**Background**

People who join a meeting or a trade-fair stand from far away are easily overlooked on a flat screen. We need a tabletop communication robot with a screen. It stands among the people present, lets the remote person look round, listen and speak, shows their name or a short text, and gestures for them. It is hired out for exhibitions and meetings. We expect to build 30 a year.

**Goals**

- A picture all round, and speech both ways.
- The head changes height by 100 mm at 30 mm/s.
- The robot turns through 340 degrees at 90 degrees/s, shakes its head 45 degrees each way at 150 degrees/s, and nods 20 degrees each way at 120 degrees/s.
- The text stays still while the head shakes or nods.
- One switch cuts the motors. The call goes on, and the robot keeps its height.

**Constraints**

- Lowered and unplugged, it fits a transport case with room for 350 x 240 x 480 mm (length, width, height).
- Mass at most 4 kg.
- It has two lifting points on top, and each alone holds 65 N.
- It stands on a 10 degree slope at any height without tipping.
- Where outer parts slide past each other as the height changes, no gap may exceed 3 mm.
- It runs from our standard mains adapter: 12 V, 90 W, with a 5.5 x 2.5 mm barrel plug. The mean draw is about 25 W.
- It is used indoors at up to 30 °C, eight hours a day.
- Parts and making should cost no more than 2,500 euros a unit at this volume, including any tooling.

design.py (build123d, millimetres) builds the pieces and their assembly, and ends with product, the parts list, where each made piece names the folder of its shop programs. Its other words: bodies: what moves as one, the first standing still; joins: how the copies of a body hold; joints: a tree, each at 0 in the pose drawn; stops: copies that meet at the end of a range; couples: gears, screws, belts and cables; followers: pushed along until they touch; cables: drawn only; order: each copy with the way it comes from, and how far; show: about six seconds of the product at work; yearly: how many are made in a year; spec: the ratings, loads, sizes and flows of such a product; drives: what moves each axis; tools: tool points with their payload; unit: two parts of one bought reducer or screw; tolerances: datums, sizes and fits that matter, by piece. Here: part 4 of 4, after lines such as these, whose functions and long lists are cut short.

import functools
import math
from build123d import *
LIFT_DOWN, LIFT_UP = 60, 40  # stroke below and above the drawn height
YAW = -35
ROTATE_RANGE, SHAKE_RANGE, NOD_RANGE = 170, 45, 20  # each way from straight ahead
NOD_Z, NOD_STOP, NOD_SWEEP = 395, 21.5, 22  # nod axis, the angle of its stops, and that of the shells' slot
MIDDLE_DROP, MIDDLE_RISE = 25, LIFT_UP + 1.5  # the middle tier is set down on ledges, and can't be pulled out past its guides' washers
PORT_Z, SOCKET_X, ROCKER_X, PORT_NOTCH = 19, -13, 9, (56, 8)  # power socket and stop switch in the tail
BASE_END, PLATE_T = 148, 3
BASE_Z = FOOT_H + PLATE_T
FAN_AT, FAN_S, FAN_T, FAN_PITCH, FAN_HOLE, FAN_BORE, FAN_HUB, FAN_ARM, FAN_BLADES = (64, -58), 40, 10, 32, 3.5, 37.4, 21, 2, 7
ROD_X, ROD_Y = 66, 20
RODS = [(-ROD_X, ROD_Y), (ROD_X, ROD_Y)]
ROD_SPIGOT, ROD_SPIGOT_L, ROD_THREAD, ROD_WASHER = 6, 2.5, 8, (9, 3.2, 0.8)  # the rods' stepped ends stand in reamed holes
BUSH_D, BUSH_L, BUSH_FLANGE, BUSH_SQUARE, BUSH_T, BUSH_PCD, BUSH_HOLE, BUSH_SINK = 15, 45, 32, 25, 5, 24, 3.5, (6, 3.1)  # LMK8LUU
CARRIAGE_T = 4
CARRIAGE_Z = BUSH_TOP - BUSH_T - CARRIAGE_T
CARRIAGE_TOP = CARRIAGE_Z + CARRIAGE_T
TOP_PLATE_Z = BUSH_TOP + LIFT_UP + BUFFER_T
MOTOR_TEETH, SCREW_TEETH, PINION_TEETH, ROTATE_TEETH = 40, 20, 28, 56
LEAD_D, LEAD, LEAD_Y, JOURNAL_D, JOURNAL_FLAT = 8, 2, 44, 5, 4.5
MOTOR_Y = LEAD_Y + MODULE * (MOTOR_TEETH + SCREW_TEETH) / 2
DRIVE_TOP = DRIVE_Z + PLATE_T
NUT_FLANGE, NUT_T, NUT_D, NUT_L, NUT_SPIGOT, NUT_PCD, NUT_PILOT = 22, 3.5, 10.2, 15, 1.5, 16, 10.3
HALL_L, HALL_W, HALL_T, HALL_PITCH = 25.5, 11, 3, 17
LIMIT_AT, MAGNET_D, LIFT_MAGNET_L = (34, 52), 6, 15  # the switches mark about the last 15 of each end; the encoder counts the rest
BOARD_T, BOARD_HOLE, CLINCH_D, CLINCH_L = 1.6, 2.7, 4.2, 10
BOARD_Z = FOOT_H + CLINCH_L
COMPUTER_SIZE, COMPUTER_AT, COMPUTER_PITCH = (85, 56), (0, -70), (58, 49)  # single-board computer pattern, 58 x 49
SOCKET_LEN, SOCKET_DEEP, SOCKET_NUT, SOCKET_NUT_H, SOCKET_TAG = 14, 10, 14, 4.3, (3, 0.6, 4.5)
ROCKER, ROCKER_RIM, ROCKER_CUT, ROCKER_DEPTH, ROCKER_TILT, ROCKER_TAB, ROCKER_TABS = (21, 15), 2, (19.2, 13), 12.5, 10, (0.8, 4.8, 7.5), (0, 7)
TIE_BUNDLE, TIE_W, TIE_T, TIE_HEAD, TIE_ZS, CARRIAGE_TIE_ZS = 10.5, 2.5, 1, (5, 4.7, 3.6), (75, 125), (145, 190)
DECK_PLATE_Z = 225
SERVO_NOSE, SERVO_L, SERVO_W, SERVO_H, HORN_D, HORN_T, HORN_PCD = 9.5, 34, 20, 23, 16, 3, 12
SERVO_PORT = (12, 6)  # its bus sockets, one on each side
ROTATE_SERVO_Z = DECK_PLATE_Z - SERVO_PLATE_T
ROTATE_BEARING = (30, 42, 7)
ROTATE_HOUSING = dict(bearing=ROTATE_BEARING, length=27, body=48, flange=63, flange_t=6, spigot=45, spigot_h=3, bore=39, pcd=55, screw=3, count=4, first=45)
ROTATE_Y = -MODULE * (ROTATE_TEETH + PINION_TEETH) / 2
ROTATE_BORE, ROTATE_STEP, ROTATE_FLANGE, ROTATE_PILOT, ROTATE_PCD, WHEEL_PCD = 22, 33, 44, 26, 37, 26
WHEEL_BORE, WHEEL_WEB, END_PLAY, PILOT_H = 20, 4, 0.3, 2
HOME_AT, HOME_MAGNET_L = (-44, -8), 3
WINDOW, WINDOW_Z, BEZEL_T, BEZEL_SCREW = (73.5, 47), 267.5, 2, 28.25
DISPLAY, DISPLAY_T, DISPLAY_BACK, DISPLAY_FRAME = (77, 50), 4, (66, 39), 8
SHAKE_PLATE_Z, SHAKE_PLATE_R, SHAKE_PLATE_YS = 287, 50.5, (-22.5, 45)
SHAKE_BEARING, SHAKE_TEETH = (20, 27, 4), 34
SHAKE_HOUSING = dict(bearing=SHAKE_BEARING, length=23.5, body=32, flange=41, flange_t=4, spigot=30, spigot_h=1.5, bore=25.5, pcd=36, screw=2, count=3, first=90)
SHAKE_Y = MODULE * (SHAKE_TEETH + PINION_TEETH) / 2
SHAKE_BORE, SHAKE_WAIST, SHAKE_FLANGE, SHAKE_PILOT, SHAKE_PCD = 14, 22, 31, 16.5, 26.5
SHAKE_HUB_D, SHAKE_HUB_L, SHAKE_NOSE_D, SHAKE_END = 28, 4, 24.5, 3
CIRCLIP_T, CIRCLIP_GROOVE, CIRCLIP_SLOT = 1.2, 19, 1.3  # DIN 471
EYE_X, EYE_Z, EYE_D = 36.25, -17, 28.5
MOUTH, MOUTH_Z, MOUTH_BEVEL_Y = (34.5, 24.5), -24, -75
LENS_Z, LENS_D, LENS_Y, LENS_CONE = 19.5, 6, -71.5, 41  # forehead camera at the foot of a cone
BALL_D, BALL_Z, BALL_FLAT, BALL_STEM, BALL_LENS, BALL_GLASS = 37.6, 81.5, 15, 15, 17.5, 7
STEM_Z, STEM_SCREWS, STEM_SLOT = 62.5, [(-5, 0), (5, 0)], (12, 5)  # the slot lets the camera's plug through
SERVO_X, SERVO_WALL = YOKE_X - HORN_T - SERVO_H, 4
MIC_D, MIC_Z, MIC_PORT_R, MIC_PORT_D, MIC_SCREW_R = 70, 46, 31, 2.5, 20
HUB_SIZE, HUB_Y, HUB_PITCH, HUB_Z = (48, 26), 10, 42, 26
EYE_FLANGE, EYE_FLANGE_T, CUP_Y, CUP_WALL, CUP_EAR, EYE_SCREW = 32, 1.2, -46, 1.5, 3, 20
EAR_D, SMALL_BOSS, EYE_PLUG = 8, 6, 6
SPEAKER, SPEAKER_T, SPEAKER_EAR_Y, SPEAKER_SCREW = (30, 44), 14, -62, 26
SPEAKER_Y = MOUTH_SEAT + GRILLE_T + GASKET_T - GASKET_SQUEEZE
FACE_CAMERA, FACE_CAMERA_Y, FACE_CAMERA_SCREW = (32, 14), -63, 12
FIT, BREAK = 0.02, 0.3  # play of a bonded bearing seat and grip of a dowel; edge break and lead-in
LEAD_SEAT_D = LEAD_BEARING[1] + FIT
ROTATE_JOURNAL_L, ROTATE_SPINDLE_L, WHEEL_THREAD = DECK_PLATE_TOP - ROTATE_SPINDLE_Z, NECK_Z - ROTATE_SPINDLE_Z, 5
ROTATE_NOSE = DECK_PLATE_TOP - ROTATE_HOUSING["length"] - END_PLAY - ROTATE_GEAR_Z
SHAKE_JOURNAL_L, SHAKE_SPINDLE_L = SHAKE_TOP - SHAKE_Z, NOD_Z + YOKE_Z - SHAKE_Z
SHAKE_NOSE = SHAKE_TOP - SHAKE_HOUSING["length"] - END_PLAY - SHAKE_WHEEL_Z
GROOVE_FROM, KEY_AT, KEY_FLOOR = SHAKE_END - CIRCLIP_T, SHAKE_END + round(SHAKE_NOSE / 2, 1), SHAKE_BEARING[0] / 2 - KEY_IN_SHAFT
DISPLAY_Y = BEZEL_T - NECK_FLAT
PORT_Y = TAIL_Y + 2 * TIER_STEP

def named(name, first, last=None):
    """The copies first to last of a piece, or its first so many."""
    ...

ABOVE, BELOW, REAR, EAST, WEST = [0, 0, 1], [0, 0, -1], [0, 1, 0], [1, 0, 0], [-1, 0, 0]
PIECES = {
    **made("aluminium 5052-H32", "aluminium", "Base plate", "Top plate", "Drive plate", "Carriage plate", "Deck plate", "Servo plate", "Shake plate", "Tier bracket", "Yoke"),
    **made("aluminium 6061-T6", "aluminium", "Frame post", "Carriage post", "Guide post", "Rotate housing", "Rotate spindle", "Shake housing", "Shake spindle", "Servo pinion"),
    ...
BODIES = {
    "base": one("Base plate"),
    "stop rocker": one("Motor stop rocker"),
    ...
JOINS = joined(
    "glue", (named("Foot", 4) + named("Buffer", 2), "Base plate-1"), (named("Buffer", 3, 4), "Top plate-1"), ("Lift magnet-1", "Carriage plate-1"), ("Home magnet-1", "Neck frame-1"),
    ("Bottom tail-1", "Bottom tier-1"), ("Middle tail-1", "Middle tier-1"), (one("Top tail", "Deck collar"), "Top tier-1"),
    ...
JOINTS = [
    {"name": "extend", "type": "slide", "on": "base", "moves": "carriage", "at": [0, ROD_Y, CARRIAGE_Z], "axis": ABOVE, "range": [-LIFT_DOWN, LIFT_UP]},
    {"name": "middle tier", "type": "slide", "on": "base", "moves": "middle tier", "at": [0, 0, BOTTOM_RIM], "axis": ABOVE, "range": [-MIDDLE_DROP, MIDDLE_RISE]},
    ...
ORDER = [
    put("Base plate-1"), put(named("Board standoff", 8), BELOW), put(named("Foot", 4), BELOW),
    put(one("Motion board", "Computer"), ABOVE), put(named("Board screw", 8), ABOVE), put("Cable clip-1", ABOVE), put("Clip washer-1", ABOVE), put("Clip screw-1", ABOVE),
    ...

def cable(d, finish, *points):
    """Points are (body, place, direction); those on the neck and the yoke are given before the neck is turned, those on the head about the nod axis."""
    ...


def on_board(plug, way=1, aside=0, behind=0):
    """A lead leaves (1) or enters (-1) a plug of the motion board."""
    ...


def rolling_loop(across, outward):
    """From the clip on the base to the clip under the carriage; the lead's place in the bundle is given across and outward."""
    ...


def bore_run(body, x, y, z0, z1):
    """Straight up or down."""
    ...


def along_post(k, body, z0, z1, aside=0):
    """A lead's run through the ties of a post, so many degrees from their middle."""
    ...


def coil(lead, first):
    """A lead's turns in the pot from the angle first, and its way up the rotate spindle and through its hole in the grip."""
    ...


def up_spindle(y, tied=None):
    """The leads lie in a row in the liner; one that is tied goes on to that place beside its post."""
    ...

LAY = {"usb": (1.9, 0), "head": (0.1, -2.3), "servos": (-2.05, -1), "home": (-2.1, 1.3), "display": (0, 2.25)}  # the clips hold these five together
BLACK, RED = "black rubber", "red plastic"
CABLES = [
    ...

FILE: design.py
    # supply and stop switch, two wires of 0.75 mm2 each
    *(cable(2, colour, ("base", (SOCKET_X, PORT_Y - SOCKET_LEN - SOCKET_TAG[2], PORT_Z - 4 * k), (0, -1, 0)), ("base", (10, 128, 13 - 2.2 * k), (1, -0.7, 0)), ("base", (50 + 2.2 * k, 84, 12), (0, -1, 0)),
            ("base", (53 + 2.2 * k, 44, 22), (0, -1, 0.5)), ("base", (43 + 4 * k, 25, 31), (-0.4, -1, 0)), on_board("supply", -1, 5 * k - 2.5)) for k, colour in enumerate((RED, BLACK))),
    *(cable(2, RED, ("base", (ROCKER_X - ROCKER_TABS[k], PORT_Y - ROCKER_DEPTH - ROCKER_TAB[2], PORT_Z), (0, -1, 0)), ("base", (24 - 4 * k, 126, 19), (1, -1, 0)), ("base", (41 - 2.2 * k, 84, 18), (0, -1, 0)),
            ("base", (36 - 2.2 * k, 44, 20), (0, -1, 0.3)), ("base", (33 - 4 * k, 25, 31), (-0.1, -1, 0)), on_board("stop", -1, 2 - 4 * k)) for k in range(2)),
    # motor lead: two cores for the motor, four for its encoder
    cable(3.5, BLACK, on_board("motor"), ("base", (12, 30, 37), (0.2, 1, 0.3)), ("base", (23, 62, 44), (0.3, 1, 0.3)), ("base", (31, 86, 68), (0, 0.4, 1)), ("base", (19, MOTOR_Y + 18, DRIVE_TOP + 56), (-1, 0, 0.1)),
          ("base", (7.5, MOTOR_Y + 18, DRIVE_TOP + 56), (-1, 0, 0))),

    # limit switch leads, three cores each; the upper one rises beside a frame post
    cable(2, BLACK, on_board("lower limit"), ("base", (-6, 12, 29), (1, -0.3, 0)), ("base", (18, 10, 29), (1, 0.3, 0)), ("base", (26, 26, 35), (0.5, 1, 0.1)), ("base", (LIMIT_AT[0], LIMIT_AT[1] - HALL_W / 2, DRIVE_TOP + 1.5), (0, 1, 0))),
    cable(2.4, BLACK, on_board("upper limit"), ("base", (-29, 28, 30), (-0.2, 1, 0)), ("base", (-30, 92, 26), (0, 1, 0)), ("base", (0, 114, 26), (1, 0, 0)), ("base", (48, 84, 36), (0.6, -1, 0.3)),
          *along_post(0, "base", TIE_ZS[0] - 10, TIE_ZS[1] + 10), ("base", (46, 68, 155), (-1, 0, 0.3)), ("base", (LIMIT_AT[0], LIMIT_AT[1] + HALL_W / 2, TOP_PLATE_Z - 1.5), (0, -1, 0))),
    # computer lead: 5 V and serial line
    cable(3, BLACK, on_board("computer"), ("base", (-15, -42, 37), (0.1, -1, 0)), ("base", (-10, -82, 37), (0, -1, 0)), ("base", (-10, COMPUTER_AT[1] - 24.5, BOARD_Z + 10), (0, 0, -1))),
    # fan wires
    *(cable(1.2, colour, ("base", (FAN_AT[0] + 2 * k, FAN_AT[1] + FAN_S / 2, BASE_Z + FAN_T - 1), (0, 1, 0)), ("base", (61 + 2 * k, -31, 24), (-0.3, 0.3, 1)), ("base", (56 + 2 * k, -23, 30), (-0.7, 0.8, 0)),
            on_board("fan", -1, 0, 1 - 2 * k)) for k, colour in enumerate((RED, BLACK))),
    # servo bus, three twisted wires of 0.25 mm2: board, rotate servo, shake servo, nod servo
    cable(2.4, BLACK, on_board("servos"), ("base", (-15, 11, 32), (-1, -0.6, 0)), ("base", (-37, 8, 30), (-1, 0.5, -0.3)), *rolling_loop(*LAY["servos"]),
          ("carriage", (-42, -2, CARRIAGE_Z - 6), (0.3, -1, 0)), ("carriage", (-32, -23, CARRIAGE_TOP + 2), (0, -0.5, 1)), *along_post(1, "carriage", CARRIAGE_TIE_ZS[0] - 5, CARRIAGE_TIE_ZS[1] + 5, -12),
          ("carriage", (-SERVO_W / 2, ROTATE_Y - SERVO_PORT[0], ROTATE_SERVO_Z - SERVO_PORT[1]), (1, 0, 0))),
    cable(2.4, BLACK, ("carriage", (SERVO_W / 2, ROTATE_Y - SERVO_PORT[0], ROTATE_SERVO_Z - SERVO_PORT[1]), (1, 0, 0)), *along_post(2, "carriage", CARRIAGE_TIE_ZS[1] + 5, CARRIAGE_TIE_ZS[0] - 5),
          ("carriage", (27, -23, CARRIAGE_TOP + 7), (-0.6, 1, -0.2)), *coil("servos", 360), ("neck", (5, 14, 247), (0.6, 1, 0)), ("neck", (25, 38, 256), (0.1, 0.5, 1)), ("neck", (18, 45, 272), (-0.4, 0, 1)),
          ("neck", (SERVO_PORT[0], SHAKE_Y + SERVO_W / 2, SHAKE_PLATE_Z - SERVO_PORT[1]), (-0.5, -0.7, 0.5))),
    cable(2.4, BLACK, ("neck", (SERVO_PORT[0], SHAKE_Y - SERVO_W / 2, SHAKE_PLATE_Z - SERVO_PORT[1]), (0.6, -0.7, -0.4)), ("neck", (26, 8, 256), (0, 0, -1)), ("neck", (13, 6, 241), (-1, 0, 0)),
          *up_spindle(4.2), ("head", (9, 10, -26), (0.7, 0.7, 0.8)), ("head", (SERVO_X + SERVO_PORT[1], SERVO_PORT[0], -SERVO_W / 2), (-0.2, -0.2, 1))),
    # USB lead from the computer to the hub in the head, where its plug is 8 x 3
    cable(3.2, BLACK, ("base", (-COMPUTER_SIZE[0] / 2, COMPUTER_AT[1] + 19, BOARD_Z + 5.6), (-1, 0, 0)), ("base", (-57, -34, 14), (0, 1, 0)), ("base", (-43, 10, 11.5), (0.15, 1, 0)), *rolling_loop(*LAY["usb"]),
          ("carriage", (-30, 14, CARRIAGE_Z - 1), (0.8, -0.7, 0.5)), *coil("usb", 270), *up_spindle(1.3, (-1, 0.7)),
          ("head", (-4, -14, -12), (-0.2, -1, 1)), ("head", (-8, -24, 14), (0, 0.2, 1)), ("head", (-8, HUB_Y - 12, HUB_Z + 3.4), (0, 1, 0))),
    # head supply lead: 12 V, two cores of 0.25 mm2
    cable(2.4, RED, on_board("head"), ("base", (38, -5, 32), (-1, -0.2, 0)), ("base", (-24, -2, 32), (-1, 0.2, 0)), ("base", (-43, 12, 22), (-0.2, 1, -0.8)), *rolling_loop(*LAY["head"]),
          ("carriage", (-31, 8, CARRIAGE_Z - 6), (0.6, -1, 0.2)), *coil("head", 270), *up_spindle(-1.6, (-1.4, -2)),
          ("head", (-7, -16, -13), (-0.3, -1, 1)), ("head", (-13, -24, 14), (-0.1, 0.2, 1)), ("head", (-18, HUB_Y - 12, HUB_Z + 3.8), (0, 1, 0))),
    # display lead: 5 V and serial line; its loop in the neck lets the display out of its window
    cable(2.5, BLACK, on_board("display"), ("base", (-43, -3, 30), (-0.7, 0.7, 0)), *rolling_loop(*LAY["display"]), ("carriage", (-31, 11, CARRIAGE_Z - 3), (0.7, -0.9, 0.3)), *coil("display", 270),
          ("neck", (-8, -11, 246), (-1, -0.7, 0)), ("neck", (-26, -17, 245), (-1, 0, 0)), ("neck", (-39, -18, 258), (0, 0, 1)), ("neck", (-39, -18, 270), (0, 0, 1)), ("neck", (-30.5, -15, 279), (1, 0.35, 0)),
          ("neck", (-22, -12, 268), (0, 0, -1)), ("neck", (-22, DISPLAY_Y + DISPLAY_T + BOARD_T + 5, WINDOW_Z - 10), (0, -1, 0))),
    # home switch lead
    cable(2, BLACK, on_board("home"), ("base", (-38.5, 8, 27), (-0.5, 0.8, 0)), *rolling_loop(*LAY["home"]), ("carriage", (-42, 0, CARRIAGE_Z - 3), (0.3, -1, 0)), ("carriage", (-34, -19, CARRIAGE_TOP + 2), (0, -0.5, 1)),
          *along_post(1, "carriage", CARRIAGE_TIE_ZS[0] - 5, CARRIAGE_TIE_ZS[1] + 3, 12), ("carriage", (-43, -25, 207), (0, 1, 0.1)), ("carriage", (*HOME_AT, DECK_PLATE_Z - HALL_T), (0, 0, 1))),
    # eye leads, three cores: display, left eye, right eye
    cable(2.5, BLACK, ("neck", (22, DISPLAY_Y + 9, WINDOW_Z - 13.5), (0, 0, -1)), ("neck", (12, -13, 241), (-0.7, 0.7, 0)), *up_spindle(-4.2),
          ("head", (22, -26, -24), (1, -0.5, 0.1)), ("head", (EYE_X, CUP_Y + BOARD_T + 2, EYE_Z - EYE_PLUG), (0, -1, 0))),
    cable(2.5, BLACK, ("head", (EYE_X, CUP_Y + BOARD_T + 2, EYE_Z + EYE_PLUG), (0, 1, 0)), ("head", (22, -33, -9), (-1, 0, 0)), ("head", (-22, -33, -9), (-1, 0, 0)),
          ("head", (-EYE_X, CUP_Y + BOARD_T + 2, EYE_Z + EYE_PLUG), (0, -1, 0))),
    # USB leads from the hub: ball camera, face camera, microphone array
    cable(2.5, BLACK, ("head", (8, HUB_Y - 9.5, HUB_Z + 5.1), (0, 0, 1)), *bore_run("head", 0, 0, MIC_Z + 2, STEM_Z)),
    cable(2.5, BLACK, ("head", (12.5, HUB_Y + 9.5, HUB_Z + 3.4), (1, 0, 0)), ("head", (27, 4, 33), (0, -1, 0)), ("head", (13, -38, 25), (-0.5, -1, -0.1)), ("head", (0, FACE_CAMERA_Y + 5.1, LENS_Z), (0, -1, 0))),
    cable(2.5, BLACK, ("head", (-8, HUB_Y + 12, HUB_Z + 3.4), (0, 1, 0)), ("head", (-15, 32, 36.5), (-0.7, 0, 0.7)), ("head", (-22, 22, MIC_Z - 2.5), (0, -1, 0)), ("head", (-22, 10.5, MIC_Z - 2), (0, -1, 0))),
    # loudspeaker wires
    *(cable(1.2, colour, ("head", (21 + 2 * k, 1.5, MIC_Z - 2), (0, -1, 0)), ("head", (9 + 2 * k, -24, 20), (-0.2, -0.2, -1)), ("head", (8 * k - 4, SPEAKER_Y + SPEAKER_T, MOUTH_Z + 8), (0, -1, 0)))
      for k, colour in enumerate((RED, BLACK))),
]


def held(datum, *features):
    """Datum A is given by a point on it."""
    return {"general": "ISO 2768-mK", "datums": [datum], "features": list(features)}


def fit(d, size, z, x=0, y=0, **more):
    return {"at": [x, y, z], "d": d, "size": size, **more}


def face_at(d, z):
    """One of the faces that set a spindle's end play."""
    return {"at": [0, d / 2, z], "place": 0.05}


def housing_fits(bearing, length, spigot_h, bore, **_):
    _, outside, width = bearing
    top, foot, shoulder = spigot_h, spigot_h - length, (outside + bore) / 2
    return held([0, shoulder / 2, top - width], face_at(shoulder, foot + width), *(fit(outside + FIT, "H7", z, ra=0.8) for z in (top - 2, foot + 2)))


def rod_fits():
    return [fit(ROD_SPIGOT, "H7", PLATE_T / 2, *at, position=0.06) for at in RODS]


TOLERANCES = {
    "Rotate housing": housing_fits(**ROTATE_HOUSING),
    "Shake housing": housing_fits(**SHAKE_HOUSING),
    "Rotate spindle": held([0, (ROTATE_BEARING[0] + ROTATE_STEP) / 4, ROTATE_JOURNAL_L], fit(ROTATE_BEARING[0] - FIT, "h7", ROTATE_JOURNAL_L / 2, ra=0.8), face_at(WHEEL_PCD, 0)),
    "Shake spindle": held([0, (SHAKE_BEARING[0] + SHAKE_WAIST) / 4, SHAKE_JOURNAL_L], fit(SHAKE_BEARING[0] - FIT, "h7", SHAKE_JOURNAL_L / 2, ra=0.8),
                          face_at((CIRCLIP_GROOVE + SHAKE_BEARING[0]) / 2, GROOVE_FROM)),
    "Rotate wheel": held([0, WHEEL_PCD / 2, WHEEL_WEB], fit(ROTATE_BEARING[0], "H9", WHEEL_WEB + 2), face_at(ROTATE_STEP - 1, ROTATE_NOSE)),
    "Shake wheel": held([0, SHAKE_NOSE_D / 2, 0], fit(SHAKE_BEARING[0], "H9", SHAKE_NOSE / 2), face_at(SHAKE_NOSE_D - 2, SHAKE_NOSE)),
    "Base plate": held([0, 0, PLATE_T], *rod_fits()),
    "Top plate": held([ROD_X, 0, 0], *rod_fits(), fit(LEAD_SEAT_D, "H7", PLATE_T / 2, 0, LEAD_Y, position=0.1)),
    "Carriage plate": held([ROD_X / 2, ROD_Y + 10, CARRIAGE_T], fit(BUSH_D + FIT, "H7", CARRIAGE_T / 2, *RODS[0], position=0.1), fit(NUT_PILOT, "H11", CARRIAGE_T / 2, 0, LEAD_Y, position=0.1)),
}

product = {
    "name": "Desk avatar with neck display",
    "yearly": 30,
    "pieces": PIECES,
    "bodies": BODIES,
    "joins": JOINS,
    "joints": JOINTS,
    "stops": [  # rotate, shake and nod have hard stops 1.5 to 5 degrees past their ranges
        {"joint": "extend", "at": -LIFT_DOWN, "between": ["Ball bush-1", "Buffer-1"]},
        {"joint": "extend", "at": LIFT_UP, "between": ["Ball bush-1", "Buffer-3"]},
        {"joint": "middle tier", "at": -MIDDLE_DROP, "between": ["Middle tier-1", "Bottom tier-1"]},
        {"joint": "middle tier", "at": MIDDLE_RISE, "between": ["Middle tier-1", "Guide washer-1"]},
    ],
    "couples": [
        {"follows": "lead screw", "drive": "extend", "ratio": -360 / LEAD, "between": ["Lead screw-1", "Lead nut-1"], "unit": True},
        {"follows": "lift motor", "drive": "lead screw", "ratio": -SCREW_TEETH / MOTOR_TEETH, "between": ["Motor gear-1", "Screw gear-1"]},
        {"follows": "rotate pinion", "drive": "rotate", "ratio": -ROTATE_TEETH / PINION_TEETH, "between": ["Servo pinion-1", "Rotate wheel-1"]},
        {"follows": "shake pinion", "drive": "shake", "ratio": -SHAKE_TEETH / PINION_TEETH, "between": ["Servo pinion-2", "Shake wheel-1"]},
    ],
    "followers": [{"joint": "middle tier", "between": ["Middle tier-1", "Carriage plate-1"], "toward": -1}],
    "drives": [
        {"joint": "extend", "by": ["Lift motor-1", "Lift motor shaft-1"], "rated": 30, "peak": 80, "speed": 30, "brake": False},  # the greased screw is 36% efficient, and locks itself
        {"joint": "rotate", "by": ["Servo case-1", "Servo horn-1"], "rated": 0.5, "peak": 1.6, "speed": 90, "brake": False},
        {"joint": "shake", "by": ["Servo case-2", "Servo horn-2"], "rated": 0.32, "peak": 0.95, "speed": 150, "brake": False},
        {"joint": "nod", "by": ["Servo case-3", "Servo horn-3"], "rated": 0.15, "peak": 0.15, "speed": 120, "brake": False},  # limited by the controller, for a fingertip under the head
    ],
    "tools": [{"on": "Ball camera-1", "at": [0, 0, NOD_Z + BALL_Z], "payload_kg": 0}],  # it carries nothing but its own camera
    # Rails, all. The adapter gives 12 V, 7.5 A to the socket; on the motion board follow a 7 A fuse and a surge diode. All peaks together are at most 5.7 A.
    #   12 V motor rail, at most 3.9 A with all four stalled, cut by the stop switch:
    #     lift motor, 0.65 A rated and 2 A at stall: H-bridge on the motion board, which limits it to 1.5 A; motor lead (it has no brake: the screw locks itself)
    #     three servos, 0.8 A each at stall: their own drivers and encoders, chained on the servo bus
    #   12 V head rail, 0.85 A at most, behind a 1.5 A resettable fuse; it stays on when the motors are stopped:
    #     fan, 0.08 A (fan wires)
    #     USB hub (head supply lead), whose own 3 A converter gives 1.6 A at 5 V to both cameras and the microphone array, and from that the loudspeaker
    #   5 V logic rail, 1.9 A at most (0.9 A from the adapter), from the board's 3 A step-down converter; it stays on too:
    #     microcontroller, behind a 3.3 V regulator; its inputs are the motor's encoder (motor lead), both limit switches and the home switch (a lead each)
    #     computer (computer lead); its USB lead to the hub carries only data
    #     display (display lead), and from its dimmer output the two eye boards (eye leads)
    "cables": CABLES,
    "order": ORDER,
    "show": [
        {"light": True, "seconds": 0.2},
        {"move": {"extend": LIFT_UP, "rotate": -YAW}, "seconds": 1.5},
        {"move": {"nod": NOD_RANGE}, "seconds": 0.3},
        {"move": {"nod": -10}, "seconds": 0.4},
        {"move": {"extend": 15, "rotate": -45, "nod": 0}, "seconds": 1},
        {"move": {"extend": 5, "shake": 35}, "seconds": 0.4},
        {"move": {"extend": -10, "shake": -35}, "seconds": 0.6},
        {"move": {"extend": -LIFT_DOWN, "rotate": 0, "shake": 0, "nod": 10}, "seconds": 1.8},
    ],
    "tolerances": TOLERANCES,
    "spec": {
        "grams": 3200,
        "size": [None, None, 495],
        "volts": 12,
        "watts": 25,  # an estimate of the mean draw
        "loads": [{"on": handle, "newtons": 65, "way": ABOVE} for handle in named("Handle", 2)],  # carried by one handle, at twice its weight
    },
}
